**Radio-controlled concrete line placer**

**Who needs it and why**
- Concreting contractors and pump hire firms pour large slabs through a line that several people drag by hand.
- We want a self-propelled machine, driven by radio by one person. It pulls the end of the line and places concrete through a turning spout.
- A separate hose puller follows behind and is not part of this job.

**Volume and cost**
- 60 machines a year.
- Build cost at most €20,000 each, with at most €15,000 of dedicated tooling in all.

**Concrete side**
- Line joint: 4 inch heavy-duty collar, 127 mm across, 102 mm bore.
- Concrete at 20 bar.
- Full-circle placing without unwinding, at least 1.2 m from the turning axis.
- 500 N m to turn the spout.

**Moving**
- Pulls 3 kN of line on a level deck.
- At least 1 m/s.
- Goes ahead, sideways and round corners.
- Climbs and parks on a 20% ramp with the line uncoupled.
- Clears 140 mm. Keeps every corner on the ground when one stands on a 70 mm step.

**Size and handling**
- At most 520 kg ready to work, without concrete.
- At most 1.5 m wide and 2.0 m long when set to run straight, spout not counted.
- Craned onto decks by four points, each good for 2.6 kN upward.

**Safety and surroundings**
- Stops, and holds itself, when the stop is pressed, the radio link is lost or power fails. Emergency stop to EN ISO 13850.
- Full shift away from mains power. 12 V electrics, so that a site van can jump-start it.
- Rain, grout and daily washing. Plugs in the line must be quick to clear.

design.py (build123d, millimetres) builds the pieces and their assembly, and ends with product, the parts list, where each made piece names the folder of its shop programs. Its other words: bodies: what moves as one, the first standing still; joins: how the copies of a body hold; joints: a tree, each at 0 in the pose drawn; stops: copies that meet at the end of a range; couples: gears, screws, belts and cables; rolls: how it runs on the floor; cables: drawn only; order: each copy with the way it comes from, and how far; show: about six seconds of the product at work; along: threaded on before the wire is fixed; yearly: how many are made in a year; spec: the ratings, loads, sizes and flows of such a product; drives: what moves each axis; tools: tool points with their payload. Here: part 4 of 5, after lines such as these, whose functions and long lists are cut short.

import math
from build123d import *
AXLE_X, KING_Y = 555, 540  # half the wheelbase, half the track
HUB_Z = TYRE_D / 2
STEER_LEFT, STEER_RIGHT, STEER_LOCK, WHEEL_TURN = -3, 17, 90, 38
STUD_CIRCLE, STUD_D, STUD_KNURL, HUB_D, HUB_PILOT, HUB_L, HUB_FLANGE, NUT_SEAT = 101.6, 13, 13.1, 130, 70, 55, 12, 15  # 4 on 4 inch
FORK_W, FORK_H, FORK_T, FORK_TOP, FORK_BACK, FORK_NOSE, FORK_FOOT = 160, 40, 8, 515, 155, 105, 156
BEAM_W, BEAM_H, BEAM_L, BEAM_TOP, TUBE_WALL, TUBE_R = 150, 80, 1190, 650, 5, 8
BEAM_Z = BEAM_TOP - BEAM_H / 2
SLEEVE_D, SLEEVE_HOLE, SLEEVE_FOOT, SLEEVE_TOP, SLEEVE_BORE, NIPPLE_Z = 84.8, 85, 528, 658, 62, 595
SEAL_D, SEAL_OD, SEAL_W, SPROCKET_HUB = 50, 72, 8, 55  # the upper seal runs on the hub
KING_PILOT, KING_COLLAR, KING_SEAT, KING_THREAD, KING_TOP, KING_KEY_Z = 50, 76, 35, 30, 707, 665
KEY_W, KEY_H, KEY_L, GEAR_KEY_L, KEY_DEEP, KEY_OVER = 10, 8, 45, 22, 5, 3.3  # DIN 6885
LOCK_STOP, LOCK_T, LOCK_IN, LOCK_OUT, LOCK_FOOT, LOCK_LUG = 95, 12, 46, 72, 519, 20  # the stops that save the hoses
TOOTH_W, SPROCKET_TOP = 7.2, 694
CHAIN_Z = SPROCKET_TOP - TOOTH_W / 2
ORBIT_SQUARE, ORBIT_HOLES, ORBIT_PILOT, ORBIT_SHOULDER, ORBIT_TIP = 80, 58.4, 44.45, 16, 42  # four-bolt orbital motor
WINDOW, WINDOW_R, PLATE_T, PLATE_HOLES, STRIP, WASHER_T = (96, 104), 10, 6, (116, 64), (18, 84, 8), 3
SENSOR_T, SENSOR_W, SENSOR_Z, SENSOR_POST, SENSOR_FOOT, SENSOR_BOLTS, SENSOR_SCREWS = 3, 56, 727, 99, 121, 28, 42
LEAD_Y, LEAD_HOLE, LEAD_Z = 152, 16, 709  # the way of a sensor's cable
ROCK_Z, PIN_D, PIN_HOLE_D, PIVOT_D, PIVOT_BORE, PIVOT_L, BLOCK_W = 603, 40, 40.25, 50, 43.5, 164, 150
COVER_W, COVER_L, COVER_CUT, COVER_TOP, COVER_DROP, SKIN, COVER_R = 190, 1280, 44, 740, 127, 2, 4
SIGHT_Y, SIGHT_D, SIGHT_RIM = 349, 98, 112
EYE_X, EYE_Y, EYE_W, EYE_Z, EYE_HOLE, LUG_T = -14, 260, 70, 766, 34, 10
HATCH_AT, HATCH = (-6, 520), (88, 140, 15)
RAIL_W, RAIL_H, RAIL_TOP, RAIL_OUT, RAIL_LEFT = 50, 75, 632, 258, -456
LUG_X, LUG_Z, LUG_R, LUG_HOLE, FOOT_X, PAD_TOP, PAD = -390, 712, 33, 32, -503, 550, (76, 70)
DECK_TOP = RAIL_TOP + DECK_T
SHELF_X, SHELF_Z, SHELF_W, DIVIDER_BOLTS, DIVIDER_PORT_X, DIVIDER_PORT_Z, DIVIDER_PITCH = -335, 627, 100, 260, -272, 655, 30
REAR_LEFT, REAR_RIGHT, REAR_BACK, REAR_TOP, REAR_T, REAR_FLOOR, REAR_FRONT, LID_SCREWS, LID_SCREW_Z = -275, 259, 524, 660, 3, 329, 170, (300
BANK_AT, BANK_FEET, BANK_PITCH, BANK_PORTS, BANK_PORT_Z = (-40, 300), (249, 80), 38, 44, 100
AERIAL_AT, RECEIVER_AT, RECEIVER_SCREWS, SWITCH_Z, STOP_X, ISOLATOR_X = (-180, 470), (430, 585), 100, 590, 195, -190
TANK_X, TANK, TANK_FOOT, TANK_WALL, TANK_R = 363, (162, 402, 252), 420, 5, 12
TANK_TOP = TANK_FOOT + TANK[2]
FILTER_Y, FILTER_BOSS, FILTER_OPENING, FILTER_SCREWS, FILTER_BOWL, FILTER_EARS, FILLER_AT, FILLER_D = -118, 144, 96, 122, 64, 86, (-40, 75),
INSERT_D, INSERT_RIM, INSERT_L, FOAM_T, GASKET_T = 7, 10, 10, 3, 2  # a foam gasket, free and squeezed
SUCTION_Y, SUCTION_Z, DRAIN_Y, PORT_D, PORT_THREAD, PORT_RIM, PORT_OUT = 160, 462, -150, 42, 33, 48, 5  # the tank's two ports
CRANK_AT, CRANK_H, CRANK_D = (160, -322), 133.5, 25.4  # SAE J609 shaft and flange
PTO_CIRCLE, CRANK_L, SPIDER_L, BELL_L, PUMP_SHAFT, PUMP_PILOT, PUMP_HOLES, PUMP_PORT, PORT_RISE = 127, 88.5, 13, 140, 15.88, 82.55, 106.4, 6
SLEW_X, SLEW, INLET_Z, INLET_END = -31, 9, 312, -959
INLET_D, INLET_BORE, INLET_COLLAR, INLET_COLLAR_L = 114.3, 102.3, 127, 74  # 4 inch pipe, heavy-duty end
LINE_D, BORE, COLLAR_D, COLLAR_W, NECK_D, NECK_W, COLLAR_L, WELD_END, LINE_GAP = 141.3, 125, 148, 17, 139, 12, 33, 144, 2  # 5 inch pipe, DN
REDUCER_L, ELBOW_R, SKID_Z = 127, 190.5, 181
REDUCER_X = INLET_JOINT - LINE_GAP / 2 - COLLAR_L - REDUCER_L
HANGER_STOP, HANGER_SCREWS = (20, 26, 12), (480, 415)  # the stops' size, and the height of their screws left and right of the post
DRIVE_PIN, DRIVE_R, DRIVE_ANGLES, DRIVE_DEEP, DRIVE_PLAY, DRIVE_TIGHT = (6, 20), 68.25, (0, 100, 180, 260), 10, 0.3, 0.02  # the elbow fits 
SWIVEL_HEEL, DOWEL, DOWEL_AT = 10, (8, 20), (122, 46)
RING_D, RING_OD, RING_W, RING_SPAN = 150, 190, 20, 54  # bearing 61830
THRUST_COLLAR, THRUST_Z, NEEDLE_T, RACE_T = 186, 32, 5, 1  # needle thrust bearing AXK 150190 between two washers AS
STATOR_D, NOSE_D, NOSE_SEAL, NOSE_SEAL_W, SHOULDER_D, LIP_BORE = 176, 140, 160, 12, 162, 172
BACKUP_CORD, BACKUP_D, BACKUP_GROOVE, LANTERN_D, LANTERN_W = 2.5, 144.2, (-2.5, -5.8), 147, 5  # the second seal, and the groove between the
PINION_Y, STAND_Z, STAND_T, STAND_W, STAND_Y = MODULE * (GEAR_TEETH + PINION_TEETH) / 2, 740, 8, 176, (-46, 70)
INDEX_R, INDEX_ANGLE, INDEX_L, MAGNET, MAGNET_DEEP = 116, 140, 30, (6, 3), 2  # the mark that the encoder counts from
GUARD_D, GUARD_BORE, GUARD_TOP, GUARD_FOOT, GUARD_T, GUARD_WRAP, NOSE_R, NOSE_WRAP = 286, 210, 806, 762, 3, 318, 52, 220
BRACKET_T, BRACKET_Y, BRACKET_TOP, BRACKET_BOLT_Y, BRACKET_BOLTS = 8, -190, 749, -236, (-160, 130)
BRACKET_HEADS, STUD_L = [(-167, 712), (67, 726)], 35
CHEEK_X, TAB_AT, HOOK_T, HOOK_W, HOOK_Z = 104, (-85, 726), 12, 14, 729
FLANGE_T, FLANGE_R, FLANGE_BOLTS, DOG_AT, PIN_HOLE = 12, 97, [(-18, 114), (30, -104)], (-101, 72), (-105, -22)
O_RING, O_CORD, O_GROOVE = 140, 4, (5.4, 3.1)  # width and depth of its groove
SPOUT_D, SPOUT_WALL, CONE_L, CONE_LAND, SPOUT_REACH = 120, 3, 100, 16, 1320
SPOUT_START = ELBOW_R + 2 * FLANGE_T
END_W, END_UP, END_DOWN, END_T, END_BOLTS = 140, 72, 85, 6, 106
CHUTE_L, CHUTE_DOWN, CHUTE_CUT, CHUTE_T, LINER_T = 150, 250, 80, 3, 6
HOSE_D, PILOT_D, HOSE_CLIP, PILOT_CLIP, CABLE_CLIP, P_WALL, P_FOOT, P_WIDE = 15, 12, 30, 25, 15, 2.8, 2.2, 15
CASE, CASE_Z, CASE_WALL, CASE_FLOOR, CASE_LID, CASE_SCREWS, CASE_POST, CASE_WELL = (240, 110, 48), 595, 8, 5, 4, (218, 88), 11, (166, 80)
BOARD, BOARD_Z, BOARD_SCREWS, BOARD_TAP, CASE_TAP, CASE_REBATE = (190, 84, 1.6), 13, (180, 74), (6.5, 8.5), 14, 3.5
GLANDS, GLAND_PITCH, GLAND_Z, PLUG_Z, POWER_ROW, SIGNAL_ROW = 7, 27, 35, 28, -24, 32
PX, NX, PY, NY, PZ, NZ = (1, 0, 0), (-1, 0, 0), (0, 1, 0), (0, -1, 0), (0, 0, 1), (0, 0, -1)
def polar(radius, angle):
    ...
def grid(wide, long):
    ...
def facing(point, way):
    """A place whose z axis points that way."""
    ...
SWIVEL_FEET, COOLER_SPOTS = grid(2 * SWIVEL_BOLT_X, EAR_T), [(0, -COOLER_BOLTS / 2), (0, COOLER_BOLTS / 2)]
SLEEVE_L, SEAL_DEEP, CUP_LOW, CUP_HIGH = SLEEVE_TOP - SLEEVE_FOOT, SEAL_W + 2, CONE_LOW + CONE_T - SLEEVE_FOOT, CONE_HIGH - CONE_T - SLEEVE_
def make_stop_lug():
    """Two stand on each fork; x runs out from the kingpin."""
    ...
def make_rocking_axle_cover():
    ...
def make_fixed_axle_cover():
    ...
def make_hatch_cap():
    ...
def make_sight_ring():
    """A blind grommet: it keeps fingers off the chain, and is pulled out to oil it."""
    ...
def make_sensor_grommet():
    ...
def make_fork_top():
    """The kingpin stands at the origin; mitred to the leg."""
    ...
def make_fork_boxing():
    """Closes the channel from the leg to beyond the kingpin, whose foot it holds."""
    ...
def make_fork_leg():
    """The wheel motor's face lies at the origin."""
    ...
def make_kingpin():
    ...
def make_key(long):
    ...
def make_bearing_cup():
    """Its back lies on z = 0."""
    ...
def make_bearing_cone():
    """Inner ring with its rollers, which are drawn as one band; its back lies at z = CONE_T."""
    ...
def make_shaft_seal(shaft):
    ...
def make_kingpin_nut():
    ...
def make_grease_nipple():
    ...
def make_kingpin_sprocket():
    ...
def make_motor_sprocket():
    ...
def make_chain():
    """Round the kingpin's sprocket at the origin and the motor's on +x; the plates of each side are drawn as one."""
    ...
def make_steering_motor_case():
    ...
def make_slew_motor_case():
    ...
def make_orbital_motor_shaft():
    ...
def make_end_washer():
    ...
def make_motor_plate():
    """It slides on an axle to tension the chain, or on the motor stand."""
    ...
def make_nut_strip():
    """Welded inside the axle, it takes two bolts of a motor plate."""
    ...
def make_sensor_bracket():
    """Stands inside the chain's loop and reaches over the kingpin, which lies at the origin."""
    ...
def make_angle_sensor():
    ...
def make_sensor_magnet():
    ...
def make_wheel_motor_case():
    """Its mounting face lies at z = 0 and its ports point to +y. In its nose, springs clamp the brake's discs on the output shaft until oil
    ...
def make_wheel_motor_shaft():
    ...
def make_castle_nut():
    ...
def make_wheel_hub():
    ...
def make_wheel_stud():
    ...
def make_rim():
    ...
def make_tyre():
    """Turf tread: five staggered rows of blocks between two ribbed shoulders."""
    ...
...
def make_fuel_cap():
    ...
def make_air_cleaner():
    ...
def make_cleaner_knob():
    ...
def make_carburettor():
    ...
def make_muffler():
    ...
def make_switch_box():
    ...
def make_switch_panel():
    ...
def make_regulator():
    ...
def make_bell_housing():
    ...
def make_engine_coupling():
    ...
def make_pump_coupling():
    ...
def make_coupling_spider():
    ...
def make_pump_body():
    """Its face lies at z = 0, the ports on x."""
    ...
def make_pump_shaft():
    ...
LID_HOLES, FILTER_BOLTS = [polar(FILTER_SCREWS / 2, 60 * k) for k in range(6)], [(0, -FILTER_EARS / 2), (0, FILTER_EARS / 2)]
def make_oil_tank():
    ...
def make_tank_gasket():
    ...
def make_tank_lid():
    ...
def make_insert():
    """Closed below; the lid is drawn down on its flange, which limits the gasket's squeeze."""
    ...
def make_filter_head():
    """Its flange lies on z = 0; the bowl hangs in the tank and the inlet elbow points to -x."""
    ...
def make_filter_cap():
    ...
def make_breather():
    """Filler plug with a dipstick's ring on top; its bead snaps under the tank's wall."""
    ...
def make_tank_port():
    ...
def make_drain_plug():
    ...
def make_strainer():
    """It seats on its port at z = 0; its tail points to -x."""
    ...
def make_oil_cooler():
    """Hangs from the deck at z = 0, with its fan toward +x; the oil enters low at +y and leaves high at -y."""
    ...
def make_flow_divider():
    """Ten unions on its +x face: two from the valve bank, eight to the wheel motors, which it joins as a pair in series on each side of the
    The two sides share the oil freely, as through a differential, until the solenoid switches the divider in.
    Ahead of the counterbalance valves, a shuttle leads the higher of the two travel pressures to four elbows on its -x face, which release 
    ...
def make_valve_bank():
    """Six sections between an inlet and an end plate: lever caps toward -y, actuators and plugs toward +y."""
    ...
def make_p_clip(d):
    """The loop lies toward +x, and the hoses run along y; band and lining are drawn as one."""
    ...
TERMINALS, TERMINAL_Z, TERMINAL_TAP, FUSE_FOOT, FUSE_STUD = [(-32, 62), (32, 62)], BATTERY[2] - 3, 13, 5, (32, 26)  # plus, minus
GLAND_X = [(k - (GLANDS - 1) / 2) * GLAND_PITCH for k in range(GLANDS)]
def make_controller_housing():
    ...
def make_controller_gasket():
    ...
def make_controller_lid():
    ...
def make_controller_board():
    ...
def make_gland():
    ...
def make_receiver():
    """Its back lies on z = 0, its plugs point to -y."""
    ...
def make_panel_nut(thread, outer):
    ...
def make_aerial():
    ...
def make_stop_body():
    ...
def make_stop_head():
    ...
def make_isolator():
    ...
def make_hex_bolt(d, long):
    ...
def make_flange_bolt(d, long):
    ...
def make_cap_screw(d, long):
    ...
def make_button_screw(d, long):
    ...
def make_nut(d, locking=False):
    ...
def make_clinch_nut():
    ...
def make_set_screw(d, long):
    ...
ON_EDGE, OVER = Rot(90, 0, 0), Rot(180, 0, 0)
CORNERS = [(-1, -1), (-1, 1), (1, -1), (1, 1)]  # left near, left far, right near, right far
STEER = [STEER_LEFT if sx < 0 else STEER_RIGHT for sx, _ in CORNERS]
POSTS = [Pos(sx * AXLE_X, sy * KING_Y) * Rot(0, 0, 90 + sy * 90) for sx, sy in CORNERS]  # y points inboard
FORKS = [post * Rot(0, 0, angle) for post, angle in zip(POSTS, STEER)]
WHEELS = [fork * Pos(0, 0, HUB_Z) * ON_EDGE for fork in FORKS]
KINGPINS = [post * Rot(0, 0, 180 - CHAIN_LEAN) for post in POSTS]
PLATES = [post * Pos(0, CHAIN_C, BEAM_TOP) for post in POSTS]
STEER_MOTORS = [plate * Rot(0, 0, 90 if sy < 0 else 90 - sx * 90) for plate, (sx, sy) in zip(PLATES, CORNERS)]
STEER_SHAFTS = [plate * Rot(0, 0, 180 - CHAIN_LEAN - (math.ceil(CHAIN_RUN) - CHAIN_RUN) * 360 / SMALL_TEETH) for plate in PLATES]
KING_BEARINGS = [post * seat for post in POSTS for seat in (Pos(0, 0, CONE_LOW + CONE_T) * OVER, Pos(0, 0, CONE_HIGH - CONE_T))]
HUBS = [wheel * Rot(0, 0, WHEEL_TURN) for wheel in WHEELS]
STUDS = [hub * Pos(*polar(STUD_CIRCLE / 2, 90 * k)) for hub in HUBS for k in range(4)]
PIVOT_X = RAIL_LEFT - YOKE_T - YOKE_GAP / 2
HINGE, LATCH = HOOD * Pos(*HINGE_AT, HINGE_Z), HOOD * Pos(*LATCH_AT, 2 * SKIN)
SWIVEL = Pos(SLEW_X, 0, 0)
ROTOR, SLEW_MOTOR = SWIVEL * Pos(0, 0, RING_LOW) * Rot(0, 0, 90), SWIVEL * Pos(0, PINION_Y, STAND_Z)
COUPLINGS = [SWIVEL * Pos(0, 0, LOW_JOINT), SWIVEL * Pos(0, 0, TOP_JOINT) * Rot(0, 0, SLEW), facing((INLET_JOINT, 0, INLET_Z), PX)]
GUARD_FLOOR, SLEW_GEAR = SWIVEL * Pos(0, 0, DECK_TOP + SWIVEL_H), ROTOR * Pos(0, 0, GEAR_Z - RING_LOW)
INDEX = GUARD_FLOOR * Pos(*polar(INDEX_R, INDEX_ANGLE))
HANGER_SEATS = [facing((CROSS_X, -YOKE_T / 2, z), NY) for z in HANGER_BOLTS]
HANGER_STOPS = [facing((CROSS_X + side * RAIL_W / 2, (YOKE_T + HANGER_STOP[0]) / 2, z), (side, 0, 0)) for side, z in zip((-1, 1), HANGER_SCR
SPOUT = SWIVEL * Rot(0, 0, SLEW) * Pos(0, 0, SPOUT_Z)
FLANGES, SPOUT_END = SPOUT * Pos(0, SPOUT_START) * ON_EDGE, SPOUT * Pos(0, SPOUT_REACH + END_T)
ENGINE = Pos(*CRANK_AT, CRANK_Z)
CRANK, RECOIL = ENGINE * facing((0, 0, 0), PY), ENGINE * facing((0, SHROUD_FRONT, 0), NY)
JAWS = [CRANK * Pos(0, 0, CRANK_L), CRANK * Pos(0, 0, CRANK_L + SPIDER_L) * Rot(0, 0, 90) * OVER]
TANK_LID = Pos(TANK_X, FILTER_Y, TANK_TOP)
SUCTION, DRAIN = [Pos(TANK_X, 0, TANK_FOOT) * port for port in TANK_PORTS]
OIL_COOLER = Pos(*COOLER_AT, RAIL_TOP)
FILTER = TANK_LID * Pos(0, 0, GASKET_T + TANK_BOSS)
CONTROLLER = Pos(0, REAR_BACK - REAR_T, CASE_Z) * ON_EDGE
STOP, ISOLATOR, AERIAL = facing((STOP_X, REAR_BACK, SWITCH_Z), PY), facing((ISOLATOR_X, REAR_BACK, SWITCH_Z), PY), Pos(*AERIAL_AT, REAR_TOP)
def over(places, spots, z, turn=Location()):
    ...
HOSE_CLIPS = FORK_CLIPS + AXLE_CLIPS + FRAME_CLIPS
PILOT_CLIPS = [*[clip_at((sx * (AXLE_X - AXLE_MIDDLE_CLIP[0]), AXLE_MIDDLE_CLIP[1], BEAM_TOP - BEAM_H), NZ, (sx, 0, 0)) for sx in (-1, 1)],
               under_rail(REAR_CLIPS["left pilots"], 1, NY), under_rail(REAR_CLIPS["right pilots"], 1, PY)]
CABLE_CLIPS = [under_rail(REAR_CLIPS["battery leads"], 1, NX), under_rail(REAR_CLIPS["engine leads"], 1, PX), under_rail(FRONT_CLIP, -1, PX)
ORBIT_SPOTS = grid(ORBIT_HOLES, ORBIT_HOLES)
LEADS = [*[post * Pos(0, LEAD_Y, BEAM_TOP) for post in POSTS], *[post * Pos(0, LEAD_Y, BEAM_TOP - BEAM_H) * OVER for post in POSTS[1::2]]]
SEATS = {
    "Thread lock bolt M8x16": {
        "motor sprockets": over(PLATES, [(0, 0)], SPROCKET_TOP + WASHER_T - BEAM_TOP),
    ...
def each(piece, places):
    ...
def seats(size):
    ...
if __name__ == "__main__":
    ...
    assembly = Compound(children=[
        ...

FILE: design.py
        Pos(-AXLE_X, 0, COVER_TOP) * make_rocking_axle_cover(),  # Rocking axle cover-1
        Pos(-AXLE_X, SIGHT_Y, COVER_TOP) * make_sight_ring(),  # Sight ring-1
        Pos(AXLE_X, 0, COVER_TOP) * make_fixed_axle_cover(),  # Fixed axle cover-1
        Pos(AXLE_X + HATCH_AT[0], HATCH_AT[1], COVER_TOP + HATCH[2]) * make_hatch_cap(),  # Hatch cap-1

        *each(make_fork_top(), [fork * Pos(0, 0, FORK_TOP) for fork in FORKS]),  # Fork top
        *each(make_fork_leg(), [fork * Pos(0, FORK_BACK, HUB_Z) for fork in FORKS]),  # Fork leg
        *each(make_fork_boxing(), [fork * Pos(0, 0, FORK_TOP - FORK_H) for fork in FORKS]),  # Fork boxing
        *each(make_stop_lug(), [fork * Rot(0, 0, -side * LOCK_STOP) * facing((side * LOCK_T, 0, FORK_TOP), PX) for fork in FORKS for side in (-1, 1)]),  # Stop lug
        *each(make_kingpin(), [pin * Pos(0, 0, FORK_TOP) for pin in KINGPINS]),  # Kingpin
        *each(make_key(KEY_L), [pin * Rot(0, 0, turn) * Pos(KING_SEAT / 2 - KEY_DEEP, 0, KING_KEY_Z) for pin in KINGPINS for turn in (0, 180)]),  # Key
        *each(make_bearing_cup(), KING_BEARINGS),  # Bearing cup
        *each(make_bearing_cone(), KING_BEARINGS),  # Bearing cone
        *each(make_shaft_seal(SEAL_D), [post * Pos(0, 0, SLEEVE_FOOT + SEAL_DEEP - SEAL_W) for post in POSTS]),  # Kingpin seal
        *each(make_shaft_seal(SPROCKET_HUB), [post * Pos(0, 0, SLEEVE_TOP - SEAL_DEEP + SEAL_W) * OVER for post in POSTS]),  # Sprocket seal
        *each(make_grease_nipple(), [*[post * facing((0, -SLEEVE_D / 2, NIPPLE_Z), NY) for post in POSTS], ROTOR * GREASE_PORT]),  # Grease nipple
        *each(make_kingpin_sprocket(), [pin * Pos(0, 0, CHAIN_Z) for pin in KINGPINS]),  # Kingpin sprocket
        *each(make_kingpin_nut(), [pin * Pos(0, 0, SPROCKET_TOP) for pin in KINGPINS]),  # Kingpin nut
        *each(make_sensor_magnet(), [pin * Pos(0, 0, KING_TOP) for pin in KINGPINS]),  # Sensor magnet
        *each(make_sensor_bracket(), [post * Pos(0, 0, BEAM_TOP) for post in POSTS]),  # Sensor bracket
        *each(make_sensor_grommet(), [post * facing((0, SENSOR_POST, LEAD_Z), PY) for post in POSTS]),  # Sensor grommet
        *each(make_angle_sensor(), [post * Pos(0, 0, SENSOR_Z) for post in POSTS]),  # Angle sensor
        *each(make_motor_plate(), [*PLATES, SLEW_MOTOR]),  # Motor plate
        *each(make_nut_strip(), over(PLATES, [(-PLATE_HOLES[0] / 2, 0), (PLATE_HOLES[0] / 2, 0)], -TUBE_WALL)),  # Nut strip
        *each(make_steering_motor_case(), STEER_MOTORS),  # Steering motor
        *each(make_orbital_motor_shaft(), STEER_SHAFTS),  # Steering motor shaft
        *each(make_motor_sprocket(), [shaft * Pos(0, 0, CHAIN_Z - BEAM_TOP) for shaft in STEER_SHAFTS]),  # Motor sprocket
        *each(make_end_washer(), [*[plate * Pos(0, 0, SPROCKET_TOP - BEAM_TOP) for plate in PLATES], SLEW_MOTOR * Pos(0, 0, ORBIT_SHOULDER + PINION_L)]),  # End washer
        *each(make_chain(), [post * Pos(0, 0, CHAIN_Z) * Rot(0, 0, 90) for post in POSTS]),  # Chain
        *each(make_wheel_motor_case(), [wheel * Pos(0, 0, -FORK_BACK) for wheel in WHEELS]),  # Wheel motor
        *each(make_wheel_motor_shaft(), HUBS),  # Wheel motor shaft
        *each(make_wheel_hub(), HUBS),  # Wheel hub
        *each(make_castle_nut(), [hub * Pos(0, 0, -NUT_SEAT) for hub in HUBS]),  # Hub nut
        *each(make_wheel_stud(), STUDS),  # Wheel stud
        *each(make_rim(), HUBS),  # Rim
        *each(make_tyre(), HUBS),  # Tyre

        facing((INLET_END, 0, INLET_Z), PX) * make_inlet_collar(),  # Inlet collar-1
        facing((INLET_END + INLET_COLLAR_L, 0, INLET_Z), PX) * make_inlet_pipe(),  # Inlet pipe-1
        ON_EDGE * make_pipe_hanger(),  # Pipe hanger-1
        *each(make_hanger_washer(), HANGER_SEATS),  # Hanger washer
        *each(make_hanger_stop(), [seat * Pos(0, 0, STUD_L - HANGER_STOP[2]) for seat in HANGER_STOPS]),  # Hanger stop
        Pos(REDUCER_X, 0, INLET_Z - INLET_D / 2) * ON_EDGE * make_skid(),  # Skid-1
        facing((REDUCER_X, 0, INLET_Z), PX) * make_reducer(),  # Reducer-1
        COUPLINGS[2] * OVER * Pos(0, 0, LINE_GAP / 2) * make_weld_collar(),  # Weld collar-1
        facing((SLEW_X - ELBOW_R, 0, INLET_Z), PX) * make_lower_elbow(),  # Lower elbow-1
        ROTOR * Pos(0, 0, ROTOR_TOP + LINE_GAP) * make_drive_collar(),  # Drive collar-1
        *each(make_dowel(*DRIVE_PIN), over([ROTOR], DRIVE_SPOTS, ROTOR_TOP - DRIVE_DEEP)),  # Drive pin
        *each(make_coupling_half(), [coupling * Rot(0, 0, angle) for coupling in COUPLINGS for angle in (0, 180)]),  # Coupling half
        *each(make_coupling_gasket(), COUPLINGS),  # Coupling gasket
        *each(make_swivel_half(), [SWIVEL * Pos(0, 0, DECK_TOP) * Rot(0, 0, angle) for angle in (0, 180)]),  # Swivel half
        *each(make_dowel(*DOWEL), [SWIVEL * facing((side * DOWEL_AT[0], -DOWEL[1] / 2, DECK_TOP + DOWEL_AT[1]), PY) for side in (-1, 1)]),  # Swivel dowel
        ROTOR * make_stator(),  # Swivel stator-1
        ROTOR * make_rotor(),  # Swivel rotor-1
        ROTOR * Pos(0, 0, SEAL_GROOVE[0]) * OVER * make_swivel_seal(),  # Swivel seal-1
        ROTOR * Pos(0, 0, sum(BACKUP_GROOVE) / 2) * make_o_ring(NOSE_D, BACKUP_CORD),  # Swivel O-ring-1
        ROTOR * Pos(0, 0, THRUST_Z) * make_needle_cage(),  # Needle cage-1
        ROTOR * Pos(0, 0, THRUST_RING_Z - RACE_T) * make_needle_washer(),  # Needle washer-1
        ROTOR * Pos(0, 0, THRUST_RING_Z) * make_thrust_ring(),  # Thrust ring-1
        *each(make_swivel_bearing_outer(), [ROTOR, ROTOR * Pos(0, 0, RING_SPAN)]),  # Swivel outer ring
        *each(make_swivel_bearing_inner(), [ROTOR, ROTOR * Pos(0, 0, RING_SPAN)]),  # Swivel inner ring
        ROTOR * Pos(0, 0, RING_SPAN + RING_W) * make_gear_spacer(),  # Gear spacer-1
        ROTOR * Pos(RING_D / 2 - KEY_DEEP, 0, ROTOR_KEY_Z) * make_key(GEAR_KEY_L),  # Gear key-1
        SLEW_GEAR * make_slew_gear(),  # Slew gear-1
        SLEW_GEAR * Pos(-INDEX_R, 0, MAGNET_DEEP - MAGNET[1]) * make_index_magnet(),  # Index magnet-1
        INDEX * make_index_switch(),  # Index switch-1
        ROTOR * Pos(0, 0, CLIP_GROOVE) * make_circlip(),  # Circlip-1
        SLEW_MOTOR * Rot(0, 0, 180) * make_slew_motor_case(),  # Slew motor-1
        SLEW_MOTOR * Rot(0, 0, 90) * make_orbital_motor_shaft(),  # Slew motor shaft-1
        SLEW_MOTOR * Pos(0, 0, ORBIT_SHOULDER) * Rot(0, 0, 90) * make_slew_pinion(),  # Slew pinion-1
        SWIVEL * Pos(0, 0, GUARD_TOP) * make_guard_ring(),  # Guard ring-1
        GUARD_FLOOR * make_guard_floor(),  # Guard floor-1
        SWIVEL * Pos(0, 0, GUARD_TOP - PLATE_T) * make_guard_wiper(),  # Guard wiper-1
        SWIVEL * Pos(0, 0, GUARD_FOOT) * Rot(0, 0, 270 - GUARD_WRAP / 2) * make_guard_skirt(),  # Guard skirt-1
        SWIVEL * Pos(0, PINION_Y, GUARD_FOOT) * Rot(0, 0, 90 - NOSE_WRAP / 2) * make_pinion_skirt(),  # Pinion skirt-1
        *each(make_guard_tab(), [SWIVEL * facing((x, *TAB_AT), PX) for x in (-CHEEK_X - 2 * BRACKET_T, CHEEK_X + BRACKET_T)]),  # Guard tab
        SWIVEL * facing((0, 0, 0), PX) * make_guard_hook(),  # Guard hook-1
        Pos(0, 0, DECK_TOP + BRACKET_T) * make_guard_bracket(),  # Guard bracket-1
        *each(make_guard_cheek(), [SWIVEL * facing((x, 0, 0), PX) for x in (-CHEEK_X - BRACKET_T, CHEEK_X)]),  # Guard cheek
        SPOUT * Pos(0, 0, -ELBOW_R) * make_upper_elbow(),  # Upper elbow-1
        SPOUT * facing((0, ELBOW_R, 0), PX) * make_flange_rib(),  # Flange rib-1
        FLANGES * Pos(0, 0, FLANGE_T) * make_elbow_flange(),  # Elbow flange-1
        FLANGES * Pos(0, 0, FLANGE_T + O_GROOVE[1] - O_CORD / 2) * make_o_ring(O_RING, O_CORD),  # O-ring-1
        FLANGES * make_spout_flange(),  # Spout flange-1
        FLANGES * Pos(*DOG_AT, FLANGE_T) * make_flange_dog(),  # Flange dog-1
        SPOUT * facing((0, SPOUT_START, 0), PY) * make_spout_cone(),  # Spout cone-1
        SPOUT * facing((0, SPOUT_START + CONE_L, 0), PY) * make_spout_tube(),  # Spout tube-1
        *each(make_end_plate(), [SPOUT_END * Pos(0, y) * ON_EDGE for y in (0, END_T)]),  # End plate
        SPOUT_END * make_deflector(),  # Deflector-1
        *each(make_deflector_side(), [SPOUT_END * facing((x, 0, 0), PX) for x in (-END_W / 2 - CHUTE_T, END_W / 2)]),  # Deflector side
        SPOUT_END * Pos(0, CHUTE_L) * ON_EDGE * make_deflector_liner(),  # Deflector liner-1

        ENGINE * make_engine_block(),  # Engine block-1

        CRANK * make_crankshaft(),  # Crankshaft-1
        ENGINE * make_fan_shroud(),  # Fan shroud-1
        RECOIL * make_recoil_cover(),  # Recoil cover-1
        RECOIL * make_starter_pulley(),  # Starter pulley-1
        *each(make_recoil_bolt(), over([RECOIL], [polar(RECOIL_R - 3, RECOIL_BOLTS + 120 * k) for k in range(3)], 3)),  # Recoil bolt
        ENGINE * make_fuel_tank(),  # Fuel tank-1
        ENGINE * Pos(*FUEL_CAP, FUEL_TOP + 4) * make_fuel_cap(),  # Fuel cap-1
        ENGINE * make_air_cleaner(),  # Air cleaner-1
        ENGINE * Pos(sum(AIR_X) / 2 - 8, sum(AIR_Y) / 2, AIR_TOP - 3) * make_cleaner_knob(),  # Air cleaner knob-1
        ENGINE * make_carburettor(),  # Carburettor-1
        ENGINE * make_muffler(),  # Muffler-1
        ENGINE * make_switch_box(),  # Switch box-1
        ENGINE * make_switch_panel(),  # Switch panel-1
        ENGINE * make_regulator(),  # Regulator-1
        CRANK * make_bell_housing(),  # Bell housing-1
        JAWS[0] * make_engine_coupling(),  # Engine jaw hub-1
        JAWS[0] * make_coupling_spider(),  # Jaw spider-1
        JAWS[1] * make_pump_coupling(),  # Pump jaw hub-1
        CRANK * Pos(0, 0, BELL_L) * make_pump_body(),  # Pump-1
        CRANK * Pos(0, 0, BELL_L) * make_pump_shaft(),  # Pump shaft-1
        Pos(TANK_X, 0, TANK_FOOT) * make_oil_tank(),  # Oil tank-1
        *each(make_insert(), over([TANK_LID], LID_HOLES, 0)),  # Insert
        TANK_LID * make_tank_gasket(),  # Tank gasket-1
        TANK_LID * Pos(0, 0, GASKET_T) * make_tank_lid(),  # Tank lid-1
        FILTER * make_filter_head(),  # Return filter-1
        FILTER * Pos(0, 0, 38) * make_filter_cap(),  # Filter cap-1
        Pos(TANK_X + FILLER_AT[0], FILLER_AT[1], TANK_TOP) * make_breather(),  # Breather-1
        *each(make_tank_port(), [SUCTION, DRAIN]),  # Tank port
        SUCTION * Pos(0, 0, PORT_OUT) * make_strainer(),  # Strainer-1
        DRAIN * Pos(0, 0, PORT_OUT) * make_drain_plug(),  # Drain plug-1
        OIL_COOLER * make_oil_cooler(),  # Oil cooler-1
        Pos(SHELF_X, 0, SHELF_Z) * make_flow_divider(),  # Flow divider-1
        Pos(*BANK_AT, REAR_FLOOR) * make_valve_bank(),  # Valve bank-1
        *each(make_p_clip(HOSE_CLIP), HOSE_CLIPS),  # Hose clip
        *each(make_p_clip(PILOT_CLIP), PILOT_CLIPS),  # Pilot clip
        *each(make_p_clip(CABLE_CLIP), CABLE_CLIPS),  # Cable clip

        CONTROLLER * make_controller_housing(),  # Controller housing-1
        CONTROLLER * Pos(0, 0, BOARD_Z) * make_controller_board(),  # Controller board-1
        CONTROLLER * Pos(0, 0, CASE[2] - GASKET_T) * make_controller_gasket(),  # Controller gasket-1
        CONTROLLER * Pos(0, 0, CASE[2]) * make_controller_lid(),  # Controller lid-1
        *each(make_gland(), [CONTROLLER * facing((x, -CASE[1] / 2, GLAND_Z), NY) for x in GLAND_X]),  # Gland
        facing((REAR_LEFT + REAR_T, *RECEIVER_AT), PX) * make_receiver(),  # Receiver-1
        AERIAL * make_aerial(),  # Aerial-1
        AERIAL * Pos(0, 0, -SKIN) * make_panel_nut(12, 17),  # Aerial nut-1
        STOP * make_stop_body(),  # Stop button-1
        STOP * make_stop_head(),  # Stop button head-1
        ISOLATOR * make_isolator(),  # Isolator-1
        *each(make_panel_nut(22, 27), over([STOP, ISOLATOR], [(0, 0)], -REAR_T)),  # Switch nut

        *each(make_hex_bolt(8, 16), seats("Thread lock bolt M8x16")),  # Thread lock bolt M8x16
        *each(make_hex_bolt(8, 25), seats("Thread lock bolt M8x25")),  # Thread lock bolt M8x25
        *each(make_hex_bolt(10, 20), seats("Thread lock bolt M10x20")),  # Thread lock bolt M10x20
        *each(make_hex_bolt(10, 25), seats("Thread lock bolt M10x25")),  # Thread lock bolt M10x25
        *each(make_hex_bolt(10, 60), seats("Thread lock bolt M10x60")),  # Thread lock bolt M10x60
        *each(make_hex_bolt(12, 35), seats("Thread lock bolt M12x35")),  # Thread lock bolt M12x35
        *each(make_hex_bolt(8, 25), seats("Bolt M8x25")),  # Bolt M8x25
        *each(make_hex_bolt(10, 40), seats("Bolt M10x40")),  # Bolt M10x40
        *each(make_hex_bolt(12, 45), seats("Bolt M12x45")),  # Bolt M12x45
        *each(make_hex_bolt(12, 65), seats("Bolt M12x65")),  # Bolt M12x65
        *each(make_hex_bolt(16, 90), seats("Bolt M16x90")),  # Bolt M16x90
        *each(make_flange_bolt(5, 10), seats("Flange bolt M5x10")),  # Flange bolt M5x10
        *each(make_flange_bolt(6, 12), seats("Flange bolt M6x12")),  # Flange bolt M6x12
        *each(make_flange_bolt(6, 16), seats("Flange bolt M6x16")),  # Flange bolt M6x16
        *each(make_flange_bolt(6, 20), seats("Flange bolt M6x20")),  # Flange bolt M6x20
        *each(make_flange_bolt(8, 16), seats("Flange bolt M8x16")),  # Flange bolt M8x16
        *each(make_flange_bolt(8, 20), seats("Flange bolt M8x20")),  # Flange bolt M8x20
        *each(make_cap_screw(3, 6), seats("Thread lock screw M3x6")),  # Thread lock screw M3x6
        *each(make_cap_screw(4, 10), seats("Thread lock screw M4x10")),  # Thread lock screw M4x10
        *each(make_cap_screw(5, 16), seats("Thread lock screw M5x16")),  # Thread lock screw M5x16
        *each(make_cap_screw(12, 30), seats("Thread lock screw M12x30")),  # Thread lock screw M12x30
        *each(make_button_screw(4, 6), seats("Thread lock button screw M4x6")),  # Thread lock button screw M4x6
        *each(make_button_screw(5, 10), seats("Thread lock button screw M5x10")),  # Thread lock button screw M5x10
        *each(make_set_screw(6, 10), seats("Thread lock set screw M6x10")),  # Thread lock set screw M6x10
        *each(make_set_screw(8, STUD_L), seats("Thread lock set screw M8x35")),  # Thread lock set screw M8x35
        *each(make_clinch_nut(), seats("Clinch nut M6")),  # Clinch nut M6
        *each(make_nut(8, True), seats("Lock nut M8")),  # Lock nut M8
        *each(make_nut(10, True), seats("Lock nut M10")),  # Lock nut M10
        *each(make_nut(12, True), seats("Lock nut M12")),  # Lock nut M12
        *each(make_nut(16, True), seats("Lock nut M16")),  # Lock nut M16
        *each(make_nut(16), seats("Nut M16")),  # Nut M16
    ])


# ---------------------------------------------------------------- the product


def xyz(vector):
    return [round(v, 4) + 0 for v in Vector(vector)]


def origin(place):
    return xyz(place.position)


def way_of(place, way=PZ):
    """A direction of that place, in the machine's frame."""
    return xyz((place * Pos(*way)).position - place.position)


def copies(piece, *numbers):
    return [f"{piece}-{n}" for n in numbers]


def firsts(*pieces):
    return [f"{piece}-1" for piece in pieces]


def share(names, k, parts=4):
    """What falls to one corner, or one part, of a list."""
    return names[k * len(names) // parts:(k + 1) * len(names) // parts]


def run(piece, count):
    return copies(piece, *range(1, count + 1))


def fasteners(what, kinds):
    """The copies and seats of the fasteners that hold something."""
    found = []
    for size, groups in SEATS.items():
        names = [group for group, places in groups.items() for _ in places]
        found += [(f"{size}-{n + 1}", place) for n, (group, place) in enumerate(zip(names, seats(size))) if group == what and any(kind in size.lower() for kind in kinds)]
    return found


def bolts(what):
    return [name for name, _ in fasteners(what, ("bolt", "screw"))]


def nuts(what):
    return [name for name, _ in fasteners(what, ("nut",))]


def put(names, way=PZ, travel=60):
    return {"put": [names] if isinstance(names, str) else names, "from": xyz(way), "travel": travel}


def led(names, *path):
    return {"put": [names] if isinstance(names, str) else names, "path": [xyz(move) for move in path]}


def fasten(what, part=0, parts=1, travel=0):
    """Steps that put in its bolts, then its nuts, each along its own axis."""
    steps = []
    for kinds in (("bolt", "screw"), ("nut",)):
        ways = {}
        for name, place in share(fasteners(what, kinds), part, parts):
            ways.setdefault(tuple(way_of(place)), []).append(name)
        steps += [put(names, way, 30 if kinds == ("nut",) else travel or 50) for way, names in ways.items()]
    return steps


def group(name, first, *steps):
    return {"group": name, "steps": [{"put": [first] if isinstance(first, str) else first}, *steps]}


def thread(d, pitch, start, end, male=False):
    return {"male": male, "d": d, "pitch": pitch, "from": xyz(start), "to": xyz(end)}


COARSE = {3: 0.5, 4: 0.7, 5: 0.8, 6: 1, 8: 1.25, 10: 1.5, 12: 1.75}


def tapped(d, spots, top, deep):
    """Coarse threads along z, from a face; deep is negative where they run down."""
    return [thread(d, COARSE[d], (x, y, top), (x, y, top + deep)) for x, y in spots]


def made(name, finish, material="mild steel S235", **more):
    return {name: {"folder": name.lower().replace(" ", "_"), "material": material, "finish": finish, **more}}


def bought(name, sold_as, finish, material, grams, **more):
    return {name: {"bought": sold_as, "finish": finish, "material": material, "grams": grams, **more}}


GREY, WHITE, PIPE, OLIVE, BLACK, RED, ZINC = "#3b4654 paint", "#efeee8 paint", "#66727f paint", "#6b5a3a paint", "#17181a paint", "#b81e36 paint", "zinc steel"
STEEL, STRONG, SHEET, IRON, ALLOY = "mild steel S235", "structural steel S355", "steel DC01", "cast iron", "aluminium A380"
ENGINE_UNIT = ("petrol engine 389 cm3 8.7 kW, electric and recoil start, 12 V 18 A charging, 25.4 mm shaft, "
               "with remote start and stop: a start relay, and a run relay that earths the ignition when it drops, 90 ohm each")
WHEEL_MOTOR = ("hydraulic orbital wheel motor 200 cm3, 440 N m, high-pressure shaft seal, 1:8 taper shaft 31.75, "
               "with spring-applied multi-disc parking brake 450 N m in a sealed oil bath, released by 22 to 210 bar")
STEER_MOTOR = "hydraulic orbital motor 80 cm3, 95 N m, four-bolt flange, splined shaft SAE 6B"
SLEW_UNIT = "hydraulic orbital motor 125 cm3, 150 N m, with Hall encoder 12 V, four-bolt flange, splined shaft SAE 6B"
TAPER_BEARING, RING_BEARING, WHEEL = "taper roller bearing 32008, 40 x 68 x 19", "sealed ball bearing 61830-2RS, 150 x 190 x 20", "wheel 18 x 8.50-8, turf tyre on a steel rim, 4 on 101.6"
GEAR_PUMP, RETURN_FILTER = "hydraulic gear pump 6.5 cm3, 170 bar, clockwise, SAE A flange, with suction elbow", "tank-top return filter 30 L/min, 25 micron"
DOOR_HINGE, DOOR_LATCH, STOP_UNIT = "weld-on continuous hinge 30 x 130, steel", "quarter-turn wing latch, 19 mm hole", "emergency stop button 22 mm, break contact 12 V 10 A, twist release"
NEEDLE_BEARING = "needle thrust bearing AXK 150190 with two washers AS 150190, 150 x 190 x 7"
AERIAL_UNIT = "stub aerial 868 MHz, M12 mount"
STANDARDS = {"Bolt": "ISO4017", "Thread lock bolt": "ISO4017", "Thread lock screw": "ISO4762", "Thread lock button screw": "ISO7380", "Thread lock set screw": "ISO4026",
             "Clinch nut": "CLINCH", "Lock nut": "ISO7040", "Nut": "ISO4032"}
ORBIT_THREADS = tapped(10, ORBIT_SPOTS, 0, -16)
SHAFT_THREAD = tapped(8, [(0, 0)], ORBIT_TIP, -18)

PIECES = {}
for entry in [
    *[made(name, GREY, STRONG) for name in (
        "Engine rail", "Rear rail", "Cross tube", "Pivot block", "Lug plate", "Stop pad", "Engine cradle", "Brace", "Swivel deck", "Motor stand", "Fixed axle", "Rocking axle", "Kingpin sleeve",
        "Steering stop", "Lifting eye", "Pivot tube", "Yoke", "Nut strip", "Rail shoe", "Eye gusset", "Hanger post")],
    *[made(name, GREY) for name in (
        "Divider shelf", "Tank cradle", "Tank bar", "Tank clip", "Valve box wall", "Valve box floor", "Cover boss", "Guard ring", "Guard skirt", "Pinion skirt", "Guard tab", "Guard hook",
        "Guard bracket", "Guard cheek", "Hose bracket")],
    *[made(name, PIPE, STRONG) for name in ("Fork top", "Fork leg", "Stop lug", "Inlet collar", "Inlet pipe", "Pipe hanger", "Weld collar", "Spout cone", "Spout tube", "Fork boxing", "Drive collar", "Hanger stop")],
    *[made(name, PIPE) for name in ("Skid", "End plate", "Deflector", "Deflector side")],
    *[made(name, PIPE, SHEET) for name in ("Battery tray", "Battery back", "Battery hood", "Battery door")],
    *[made(name, WHITE, SHEET) for name in ("Rocking axle cover", "Fixed axle cover", "Hatch cap", "Divider cover", "Valve box lid")],
    *[made(name, OLIVE, STRONG) for name in ("Flange rib", "Elbow flange", "Spout flange", "Flange dog")],
    *[made(name, ZINC) for name in ("Battery strap", "Keeper plate", "Motor plate", "Sensor bracket", "End washer", "Gear spacer", "Battery stop")],
    made("Guard floor", BLACK),
    made("Thrust ring", "steel", "steel C45"),
    made("Kingpin", "steel", STRONG, threads=[thread(KING_THREAD, 1.5, (0, 0, KING_TOP - FORK_TOP), (0, 0, SPROCKET_TOP - FORK_TOP), True)]),
    made("Pivot pin", "chrome", "alloy steel 42CrMo4"),
    made("Wheel hub", BLACK, "steel C45"),
    made("Swivel half", BLACK, "ductile iron"),
    made("Swivel stator", "steel", "steel C45"),
    made("Swivel rotor", "steel", "steel C45"),
    made("Slew gear", "steel", "steel C45"),
    made("Slew pinion", "steel", "steel C45"),
    made("Data plate", "aluminium", "aluminium 5052-H32"),
    made("Oil tank", "#e3dbb8 plastic", "HDPE"),
    made("Tank lid", "aluminium", "aluminium 6061-T6"),
    *[made(name, "black rubber", "foam") for name in ("Tank gasket", "Controller gasket")],  # closed-cell nitrile
    made("Battery pad", "black rubber", "rubber NBR"),
    made("Guard wiper", "black rubber", "rubber NR"),
    made("Deflector liner", "#4a3a2a rubber", "rubber NR"),
    made("Controller housing", "aluminium", "aluminium 6061-T6"),
    made("Controller lid", "aluminium", "aluminium 5052-H32"),
    made("Controller board", "green", "FR4"),

    bought("Hose grommet", "rubber grommet 52 x 60 x 3", "black rubber", "rubber", 9),
    bought("Battery grommet", "rubber grommet 32 x 40 x 2", "black rubber", "rubber", 4),
    bought("Axle grommet", "rubber grommet 12 x 16 x 5", "black rubber", "rubber", 2),
    bought("Sensor grommet", "rubber grommet 12 x 16 x 3", "black rubber", "rubber", 2),
    bought("Sight ring", "blind rubber grommet 88 x 98 x 2", "black rubber", "rubber", 42),
    bought("Hinge fixed leaf", DOOR_HINGE, PIPE, STEEL, 36),
    bought("Hinge door leaf", DOOR_HINGE, PIPE, STEEL, 27),
    bought("Latch barrel", DOOR_LATCH, "#8a6a55 paint", "zinc", 30, threads=[thread(19, 1, (0, 0, 0), (0, 0, -12), True)]),
    bought("Latch nut", "panel nut M19 x 1", ZINC, STEEL, 5, threads=[thread(19, 1, (0, 0, 0), (0, 0, -5))]),
    bought("Latch plug", DOOR_LATCH, "#8a6a55 paint", "zinc", 33),
    bought("Latch cam", DOOR_LATCH, ZINC, STEEL, 9),
    bought("Battery", "sealed lead starter battery 12 V 11 Ah", "black plastic", "PP", 3900, threads=tapped(6, TERMINALS, TERMINAL_Z, -TERMINAL_TAP)),
    bought("Battery fuse", "bolt-on battery terminal fuse 100 A 58 V, with its holder", "red plastic", "PA6", 40),
    bought("Terminal cap", "push-on insulating cap for an M6 terminal bolt", "red rubber", "rubber", 2),
    *[bought(name, f"pipe clip DIN 3016, {d} x {P_WIDE}, steel with rubber lining, long foot for M6", "black plastic", SHEET, grams) for name, d, grams in (("Hose clip", HOSE_CLIP, 22), ("Pilot clip", PILOT_CLIP, 19), ("Cable clip", CABLE_CLIP, 13))],
    bought("Hanger washer", "hardened clamping washer DIN 6340 M12, 13 x 35 x 5", ZINC, "steel C45", 32),
    bought("Pivot bush", "flanged composite bush 40 x 44 x 26, flange 53", "tin-plated steel", "mild steel strip with sintered bronze and PTFE lining", 62),
    bought("Key", "parallel key DIN 6885 A 10 x 8 x 45", "steel", "steel C45", 27),
    bought("Gear key", "parallel key DIN 6885 A 10 x 8 x 22", "steel", "steel C45", 12),
    bought("Bearing cup", TAPER_BEARING, "steel", "bearing steel 100Cr6", 89),
    bought("Bearing cone", TAPER_BEARING, "steel", "bearing steel 100Cr6", 181),
    bought("Kingpin seal", "rotary shaft seal 50 x 72 x 8, type AS, nbr", "black rubber", "rubber NBR", 37),
    bought("Sprocket seal", "rotary shaft seal 55 x 72 x 8, type AS, nbr", "black rubber", "rubber NBR", 30),
    bought("Grease nipple", "grease nipple DIN 71412 A M6 x 1", ZINC, STEEL, 3, threads=[thread(6, 1, (0, 0, 0), (0, 0, -5.5), True)]),
    bought("Kingpin sprocket", "sprocket 08B-1, 40 teeth, bore 35 with two keyways, ground hub 55", "blackened steel", "steel C45", 1590),
    bought("Motor sprocket", "sprocket 08B-1, 13 teeth, splined bore SAE 6B", "blackened steel", "steel C45", 195),
    bought("Chain", "roller chain 08B-1, simplex, 62 pitches", "steel", "steel C45", 550),
    bought("Kingpin nut", "self-locking bearing nut M30 x 1.5", ZINC, STEEL, 60, threads=[thread(KING_THREAD, 1.5, (0, 0, 0), (0, 0, 10.5))]),
    bought("Sensor magnet", "screw magnet M8 for an angle sensor", "stainless steel", "stainless steel 304", 16, threads=[thread(8, 1.25, (0, 0, 0), (0, 0, -11), True)]),
    bought("Angle sensor", "touchless absolute angle sensor, 5 V 12 mA, IP69K", "black plastic", "PBT-GF30", 50, threads=tapped(4, [(-SENSOR_SCREWS / 2, 0), (SENSOR_SCREWS / 2, 0)], 0, -8)),
    bought("Steering motor", STEER_MOTOR, BLACK, IRON, 5000, threads=ORBIT_THREADS),
    bought("Steering motor shaft", STEER_MOTOR, "steel", "alloy steel 42CrMo4", 500, threads=SHAFT_THREAD),
    bought("Slew motor", SLEW_UNIT, BLACK, IRON, 5900, threads=ORBIT_THREADS),
    bought("Slew motor shaft", SLEW_UNIT, "steel", "alloy steel 42CrMo4", 500, threads=SHAFT_THREAD),
    bought("Wheel motor", WHEEL_MOTOR, BLACK, IRON, 13300),
    bought("Wheel motor shaft", WHEEL_MOTOR, "steel", "alloy steel 42CrMo4", 1300, threads=[thread(25.4, 1.27, (0, 0, -NUT_SEAT - 2), (0, 0, 6), True)]),
    bought("Hub nut", "self-locking slotted nut 1-20 UNEF", "blackened steel", STEEL, 75, threads=[thread(25.4, 1.27, (0, 0, 0), (0, 0, 18))]),
    bought("Wheel stud", "knurled wheel stud M12 x 42", "#5a3a28 paint", "bolt steel 23MnB4", 46, threads=[thread(12, 1.75, (0, 0, 0), (0, 0, 30), True)]),
    bought("Rim", WHEEL, WHITE, STEEL, 3400),
    bought("Tyre", WHEEL, "#2a2622 rubber", "rubber", 5200),
    bought("Lower elbow", "concrete pipe bend DN125, 90 degrees, radius 190, wear-resistant cast steel, with coupling collars, 85 bar", PIPE, "cast steel", 10100),
    bought("Upper elbow", "butt-weld elbow 5 inch, long radius, 8 mm wall", PIPE, STEEL, 8000),
    bought("Reducer", "butt-weld concentric pipe cone 5 x 4 inch", PIPE, STEEL, 2700),
    bought("Coupling half", "half of a two-bolt concrete pipe coupling DN125, 85 bar", "#39463a paint", "ductile iron", 2900),
    bought("Coupling gasket", "lip gasket for a concrete pipe coupling DN125", "black rubber", "rubber NR", 140),
    bought("Swivel seal", "u-cup pressure seal 140 x 160 x 12, polyurethane, 400 bar", "black rubber", "TPU", 45),
    bought("Swivel outer ring", RING_BEARING, "steel", "bearing steel 100Cr6", 520),
    bought("Swivel inner ring", RING_BEARING, "steel", "bearing steel 100Cr6", 660),
    bought("Needle cage", NEEDLE_BEARING, "steel", "bearing steel 100Cr6", 310),
    bought("Needle washer", NEEDLE_BEARING, "steel", "bearing steel 100Cr6", 80),
    bought("Drive pin", "hardened dowel pin ISO 8734 6 m6 x 20", "steel", "bearing steel 100Cr6", 4.4),
    bought("Index switch", "Hall switch M8 x 1, 12 V 10 mA, open collector, IP67", "stainless steel", "stainless steel 304", 14, threads=[thread(8, 1, (0, 0, 0), (0, 0, GUARD_T + 1.5), True)]),
    bought("Circlip", "shaft circlip DIN 471 150 x 4, groove 145 x 4.15", "blackened steel", "spring steel", 120),
    bought("Engine block", ENGINE_UNIT, "#8d9094 paint", ALLOY, 24100, threads=[thread(8, 1.25, (x, 0, z), (x, -18, z)) for x, z in [polar(PTO_CIRCLE / 2, 45 + 90 * k) for k in range(4)]]),
    bought("Crankshaft", ENGINE_UNIT, "steel", "steel C45", 1150),
    bought("Fan shroud", ENGINE_UNIT, RED, SHEET, 1500),
    bought("Recoil cover", ENGINE_UNIT, RED, SHEET, 550),
    bought("Starter pulley", ENGINE_UNIT, "black plastic", "PA6", 350),
    bought("Recoil bolt", ENGINE_UNIT, ZINC, STEEL, 4),
    bought("Fuel tank", ENGINE_UNIT, "#ebe6d2 paint", SHEET, 1900),
    bought("Fuel cap", ENGINE_UNIT, "chrome", SHEET, 130),
    bought("Air cleaner", ENGINE_UNIT, "#15171c plastic", "PP", 950),
    bought("Air cleaner knob", ENGINE_UNIT, "#6f747a plastic", "PP", 15),
    bought("Carburettor", ENGINE_UNIT, "#55585c paint", ALLOY, 450),
    bought("Muffler", ENGINE_UNIT, "#23262c paint", SHEET, 2900),
    bought("Switch box", ENGINE_UNIT, RED, SHEET, 600),
    bought("Switch panel", ENGINE_UNIT, "#2a2224 plastic", "ABS", 60),
    bought("Regulator", ENGINE_UNIT, "#3a3d42 paint", ALLOY, 300),
    bought("Bell housing", "bell housing, SAE J609 engine to SAE A pump, 140 long", "aluminium", ALLOY, 1150, threads=tapped(10, [(-PUMP_HOLES / 2, 0), (PUMP_HOLES / 2, 0)], BELL_L, -16)),
    bought("Engine jaw hub", "jaw coupling hub 55, bore 25.4 with keyway", "steel", "sintered steel", 420, threads=[thread(6, 1, (-27.5, 0, -15), (-CRANK_D / 2, 0, -15))]),
    bought("Pump jaw hub", "jaw coupling hub 55, bore 15.88 with keyway", "steel", "sintered steel", 490, threads=[thread(6, 1, (-27.5, 0, -15), (-PUMP_SHAFT / 2, 0, -15))]),
    bought("Jaw spider", "jaw coupling spider 55", "#d9661f plastic", "TPU", 20),
    bought("Pump", GEAR_PUMP, "aluminium", ALLOY, 3100),
    bought("Pump shaft", GEAR_PUMP, "steel", "alloy steel 42CrMo4", 150),
    bought("Return filter", RETURN_FILTER, "#6d6a62 paint", ALLOY, 650),
    bought("Filter cap", RETURN_FILTER, "#23303f plastic", "PA6-GF30", 50),
    bought("Breather", "push-in filler breather with dipstick, 30 mm", "#6a5a48 plastic", "PA6", 45),
    bought("Tank port", "spin-weld tank fitting 42 mm, tapped M33 x 2", "#e3dbb8 plastic", "HDPE", 10, threads=[thread(PORT_THREAD, 2, (0, 0, PORT_OUT), (0, 0, -10))]),
    bought("Strainer", "screw-in suction strainer M33 x 2, 125 micron, with swivel elbow, beaded 25 mm hose tail and clamp", ZINC, STEEL, 380, threads=[thread(PORT_THREAD, 2, (0, 0, 0), (0, 0, -14), True)]),
    bought("Drain plug", "screw plug M33 x 2 with its sealing ring", "black plastic", "PA6-GF30", 22, threads=[thread(PORT_THREAD, 2, (0, 0, 0), (0, 0, -14), True)]),
    bought("Oil cooler", "air-blast oil cooler 0.06 kW/K, with bypass valve, guarded fan 12 V 72 W, 50 C thermostat and 10 A fuse in its lead", BLACK, "aluminium 3003-H14", 4500, threads=tapped(8, COOLER_SPOTS, 0, -14)),
    bought("Flow divider", "two-way hydraulic flow divider 25 L/min with solenoid bypass 12 V 1.2 A, on a manifold with counterbalance valves (210 bar, pilot ratio 3), crossover relief and make-up valves "
           "and a brake release shuttle", "aluminium", "aluminium 6061-T6", 5300, threads=tapped(8, [(0, -DIVIDER_BOLTS / 2), (0, DIVIDER_BOLTS / 2)], 0, 16)),
    bought("Valve bank", "six-section load-sensing proportional valve bank 220 bar, coils 12 V 1.2 A, with bypass compensator, unloading valve and 170 bar relief; compensated spools: travel 25 L/min, "
           "its work ports open to the tank when centred; steering and slew 2 L/min with 120 bar port reliefs", BLACK, IRON, 22000, threads=tapped(8, grid(*BANK_FEET), 0, 18)),
    bought("Receiver", "radio receiver 868 MHz 12 V 0.3 A, RS-485, stop relay, IP65, in a set with its paired proportional hand transmitter", "#d8b21c plastic", "PA6-GF30", 420,
           threads=tapped(6, [(-RECEIVER_SCREWS / 2, 0), (RECEIVER_SCREWS / 2, 0)], 0, 12)),
    bought("Aerial", AERIAL_UNIT, "black plastic", "PA6", 20, threads=[thread(12, 1, (0, 0, 0), (0, 0, -14), True)]),
    bought("Aerial nut", "panel nut M12 x 1", ZINC, STEEL, 5, threads=[thread(12, 1, (0, 0, 0), (0, 0, -5))]),
    bought("Stop button", STOP_UNIT, "yellow plastic", "PA6", 55, threads=[thread(22, 1.5, (0, 0, 0), (0, 0, -14), True)]),
    bought("Stop button head", STOP_UNIT, "red plastic", "PA6", 15),
    bought("Isolator", "battery isolator switch 12 V 100 A with 20 A breaker, 22 mm", "red plastic", "PA6", 110, threads=[thread(22, 1.5, (0, 0, 0), (0, 0, -14), True)]),
    bought("Switch nut", "panel nut M22 x 1.5", "black plastic", "PA6", 2, threads=[thread(22, 1.5, (0, 0, 0), (0, 0, -5))]),
    bought("Insert", "knurled heat-set insert M5, closed end, flange 10 x 2", "brass", "brass C360", 3, threads=tapped(5, [(0, 0)], GASKET_T, -INSERT_L)),
    {"O-ring": {"bought": f"ORING {O_RING}x{O_CORD}"}, "Swivel O-ring": {"bought": f"ORING {NOSE_D}x{BACKUP_CORD}"}},
    {"Swivel dowel": {"bought": "ISO2338 {}x{}".format(*DOWEL)}, "Index magnet": {"bought": "MAGNET {}x{}".format(*MAGNET)}},
    {"Gland": {"bought": "GLAND M16"}},  # the four glands that pass two cables have two-hole inserts
    *[bought(f"Flange bolt M{d}x{long}", f"hex flange bolt M{d} x {long}, class {grade}, zinc plated, thread lock patch, DIN 6921", ZINC, "bolt steel 23MnB4", grams, threads=[thread(d, COARSE[d], (0, 0, 0), (0, 0, -long), True)])
      for d, long, grade, grams in ((5, 10, 8.8, 4), (6, 12, 8.8, 7), (6, 16, 8.8, 7.7), (6, 20, 8.8, 8.5), (8, 16, 8.8, 16), (8, 20, 10.9, 17))],
    {size: {"bought": f"{STANDARDS[size.rsplit(' ', 1)[0]]} {size.split()[-1]}"} for size in SEATS if not size.startswith("Flange")},
]:
    PIECES.update(entry)

FOUR = range(4)
AXLE_OF = ["rocking axle" if sx < 0 else "chassis" for sx, _ in CORNERS]
AXLE_TUBE = ["Rocking axle-1" if sx < 0 else "Fixed axle-1" for sx, _ in CORNERS]
ENGINE_PARTS = [*firsts("Engine block", "Crankshaft", "Fan shroud", "Recoil cover", "Starter pulley", "Fuel tank", "Fuel cap", "Air cleaner", "Air cleaner knob", "Carburettor", "Muffler", "Switch box",
                        "Switch panel", "Regulator"), *run("Recoil bolt", 3)]


def of(k, *pieces):
    """The copies of these pieces at one corner."""
    return [f"{piece}-{k + 1}" for piece in pieces]


def pair(k, piece):
    return copies(piece, 2 * k + 1, 2 * k + 2)


def on_axle(k):
    return [*of(k, "Kingpin sleeve", "Steering stop", "Kingpin seal", "Sprocket seal", "Grease nipple", "Axle grommet", "Sensor bracket", "Sensor grommet", "Angle sensor", "Motor plate", "Steering motor", "Chain"),
            *pair(k, "Bearing cup"), *pair(k, "Cover boss"), *pair(k, "Nut strip"), f"Hose clip-{k + 5}", bolts("axle clips")[k],
            *[name for what in ("motor plates", "steering motors", "sensor brackets", "sensors", "axle covers") for name in share(bolts(what), k)]]


BODIES = {
    "chassis": firsts("Engine rail"),
    "rocking axle": [*firsts("Rocking axle", "Pivot tube", "Rocking axle cover", "Sight ring"), *run("Pivot bush", 2), "Axle grommet-5", "Pilot clip-1", bolts("axle clips")[4], *on_axle(0), *on_axle(1)],
    **{f"fork {k + 1}": [*of(k, "Fork top", "Fork leg", "Fork boxing", "Kingpin", "Kingpin sprocket", "Kingpin nut", "Sensor magnet", "Wheel motor", "Hose clip"), *pair(k, "Stop lug"), *pair(k, "Key"), *pair(k, "Bearing cone"),
                         *share(bolts("wheel motors"), k), *share(nuts("wheel motors"), k), bolts("fork clips")[k]] for k in FOUR},
    **{f"steering shaft {k + 1}": [*of(k, "Steering motor shaft", "Motor sprocket", "End washer"), *share(bolts("motor sprockets"), k)] for k in FOUR},
    **{f"wheel {k + 1}": [*of(k, "Wheel motor shaft", "Wheel hub", "Hub nut", "Rim", "Tyre"), *share(run("Wheel stud", 16), k), *share(nuts("wheels"), k)] for k in FOUR},
    "spout": [*firsts("Swivel rotor", "Gear spacer", "Slew gear", "Circlip", "Upper elbow", "Flange rib", "Elbow flange", "O-ring", "Spout flange", "Flange dog", "Spout cone", "Spout tube", "Deflector",
                      "Deflector liner", "Gear key", "Drive collar", "Needle cage", "Index magnet"), *run("Drive pin", 4), "Coupling gasket-2", *pair(1, "Coupling half"), *run("Swivel inner ring", 2), *run("End plate", 2), *run("Deflector side", 2),
              *share(bolts("couplings"), 1, 3), *share(nuts("couplings"), 1, 3), *[name for what in ("spout", "dog", "deflector") for name in bolts(what) + nuts(what)]],
    "slew shaft": [*firsts("Slew motor shaft", "Slew pinion"), "End washer-5", *bolts("pinion")],
    "crank": [*firsts("Crankshaft", "Engine jaw hub", "Jaw spider", "Pump jaw hub", "Pump shaft"), *bolts("jaw hubs")],
    "door": firsts("Battery door", "Hinge door leaf", "Latch barrel", "Latch nut"),
    "latch": firsts("Latch plug", "Latch cam"),
}


def joined(how, first, *others):
    return [[first, other, how] for other in others]


JOINS = [
    *[join for k, rail in enumerate(firsts("Engine rail", "Rear rail"))
      for join in joined("weld", rail, *firsts("Fixed axle", "Swivel deck", "Divider shelf", "Tank cradle"), *run("Tank bar", 2), *of(k, "Cross tube", "Lug plate", "Rail shoe"))],
    *joined("weld", "Pivot block-1", *run("Cross tube", 2), "Hanger post-1"),
    *joined("weld", "Tank cradle-1", *run("Hose bracket", 2)),
    *[[f"Lug plate-{n}", f"Stop pad-{n}", "weld"] for n in (1, 2)],
    *joined("weld", "Engine cradle-1", *firsts("Engine rail", "Brace", "Battery back")),
    *joined("weld", "Fixed axle-1", "Brace-1", *run("Lifting eye", 2), *copies("Kingpin sleeve", 3, 4), *copies("Cover boss", 5, 6, 7, 8), *run("Rail shoe", 2), *run("Eye gusset", 4)),
    *[join for k in (0, 1) for join in joined("weld", *of(k, "Lifting eye"), *pair(k, "Eye gusset"))],
    *[join for k in FOUR for join in joined("weld", AXLE_TUBE[k], *pair(k, "Nut strip"))],
    *joined("weld", "Rocking axle-1", "Pivot tube-1", *run("Kingpin sleeve", 2), *run("Cover boss", 4)),
    *[join for k in FOUR for join in joined("weld", *of(k, "Steering stop", "Kingpin sleeve"), AXLE_TUBE[k])],
    *joined("weld", "Swivel deck-1", "Motor stand-1"),
    *joined("weld", "Valve box wall-1", "Rear rail-1"),
    *joined("weld", "Battery tray-1", *firsts("Battery back", "Battery hood")),
    *joined("weld", "Battery hood-1", *firsts("Battery back", "Hinge fixed leaf")),
    *joined("weld", "Battery door-1", "Hinge door leaf-1"),
    *joined("weld", "Fixed axle cover-1", "Hatch cap-1"),
    *[join for k in FOUR for join in joined("weld", *of(k, "Fork top", "Fork leg", "Kingpin"), *pair(k, "Stop lug"))],
    *[join for k in FOUR for join in joined("weld", *of(k, "Fork boxing", "Fork top", "Fork leg", "Kingpin"))],
    *joined("weld", "Inlet pipe-1", *firsts("Inlet collar", "Pipe hanger", "Skid", "Reducer")),
    *joined("weld", "Reducer-1", "Weld collar-1"),
    *joined("weld", "Pipe hanger-1", *run("Hanger stop", 2)),
    *joined("weld", "Guard ring-1", *firsts("Guard skirt", "Pinion skirt")),
    *joined("weld", "Guard skirt-1", "Guard hook-1", *run("Guard tab", 2)),
    *joined("weld", "Guard bracket-1", *run("Guard cheek", 2)),
    *joined("weld", "Upper elbow-1", *firsts("Drive collar", "Elbow flange", "Flange rib")),
    *joined("weld", "Elbow flange-1", "Flange rib-1"),
    *joined("weld", "Spout cone-1", *firsts("Spout flange", "Spout tube")),
    *joined("weld", "Spout tube-1", "End plate-1"),
    *[join for n in (1, 2) for join in joined("weld", f"Deflector side-{n}", "End plate-2", "Deflector-1")],
    *joined("weld", "Deflector-1", "End plate-2"),
    *joined("glue", "Deflector-1", "Deflector liner-1"),
    *joined("glue", "Guard ring-1", "Guard wiper-1"),
    *joined("glue", "Battery strap-1", "Battery pad-1"),
    *joined("glue", "Slew gear-1", "Index magnet-1"),
    *joined("press", "Terminal cap-1", bolts("terminals")[0]),
    *joined("press", "Pivot tube-1", *run("Pivot bush", 2)),
    *[join for k in FOUR for join in joined("press", *of(k, "Kingpin sleeve", "Kingpin seal", "Sprocket seal"), *pair(k, "Bearing cup"))],
    *[join for k in FOUR for join in joined("press", *of(k, "Wheel hub"), *share(run("Wheel stud", 16), k))],
    *joined("press", "Swivel rotor-1", *run("Swivel inner ring", 2), *run("Drive pin", 4), "Slew gear-1"),
    *[join for sheet, what in (("Valve box wall-1", "wall"), ("Valve box floor-1", "floor"), ("Battery strap-1", "strap"), ("Battery stop-1", "stop")) for join in joined("press", sheet, *nuts(what))],
    *joined("press", "Oil tank-1", *run("Insert", 6)),  # they are melted into their holes
    *joined("weld", "Oil tank-1", *run("Tank port", 2)),  # spin-welded
    *joined("snap", "Oil tank-1", "Breather-1"),
    *joined("snap", "Swivel stator-1", "Swivel seal-1", "Swivel O-ring-1"),  # folded into their grooves
    *joined("snap", "Swivel rotor-1", "Circlip-1"),
    *joined("snap", "Valve box wall-1", *run("Hose grommet", 2)),
    *[[axle, grommet, "snap"] for axle, grommet in zip(AXLE_TUBE + AXLE_TUBE[1::2], run("Axle grommet", len(LEADS)))],
    *[[*of(k, "Sensor bracket", "Sensor grommet"), "snap"] for k in FOUR],
    *joined("snap", "Battery back-1", "Battery grommet-1"),
    *joined("snap", "Rocking axle cover-1", "Sight ring-1"),
]

PAD_REACH, PAD_DROP = RAIL_OUT + LUG_T, ROCK_Z - PAD_TOP
ROCK = round(math.degrees(math.atan2(PAD_DROP, PAD_REACH) - math.asin((ROCK_Z - BEAM_TOP + BEAM_H) / math.hypot(PAD_DROP, PAD_REACH))), 2)


def hinge(name, on, moves, place, axis=PZ, **more):
    return {"name": name, "type": "hinge", "on": on, "moves": moves, "at": origin(place), "axis": way_of(place, axis), **more}

JOINTS = [
    hinge("rock", "chassis", "rocking axle", Pos(PIVOT_X, 0, ROCK_Z), PX, range=[-ROCK, ROCK], holds_by="load"),  # the ground under its wheels sets it
    *[hinge(f"steer {k + 1}", AXLE_OF[k], f"fork {k + 1}", POSTS[k] * Pos(0, 0, BEAM_Z), range=[-STEER_LOCK - STEER[k], STEER_LOCK - STEER[k]]) for k in FOUR],  # the controller's; the stops lie just beyond
    *[hinge(f"steering motor {k + 1}", AXLE_OF[k], f"steering shaft {k + 1}", PLATES[k]) for k in FOUR],
    *[hinge(f"wheel {k + 1}", f"fork {k + 1}", f"wheel {k + 1}", WHEELS[k], (0, 0, CORNERS[k][1])) for k in FOUR],
    hinge("slew", "chassis", "spout", ROTOR),
    hinge("slew motor", "chassis", "slew shaft", SLEW_MOTOR),
    hinge("engine", "chassis", "crank", CRANK),
    hinge("door", "chassis", "door", HINGE, PX, range=[0, 180], after={"latch": 90}, holds_by="hand"),
    hinge("latch", "door", "latch", LATCH, range=[0, 90], holds_by=firsts("Latch barrel", "Latch plug")),
]
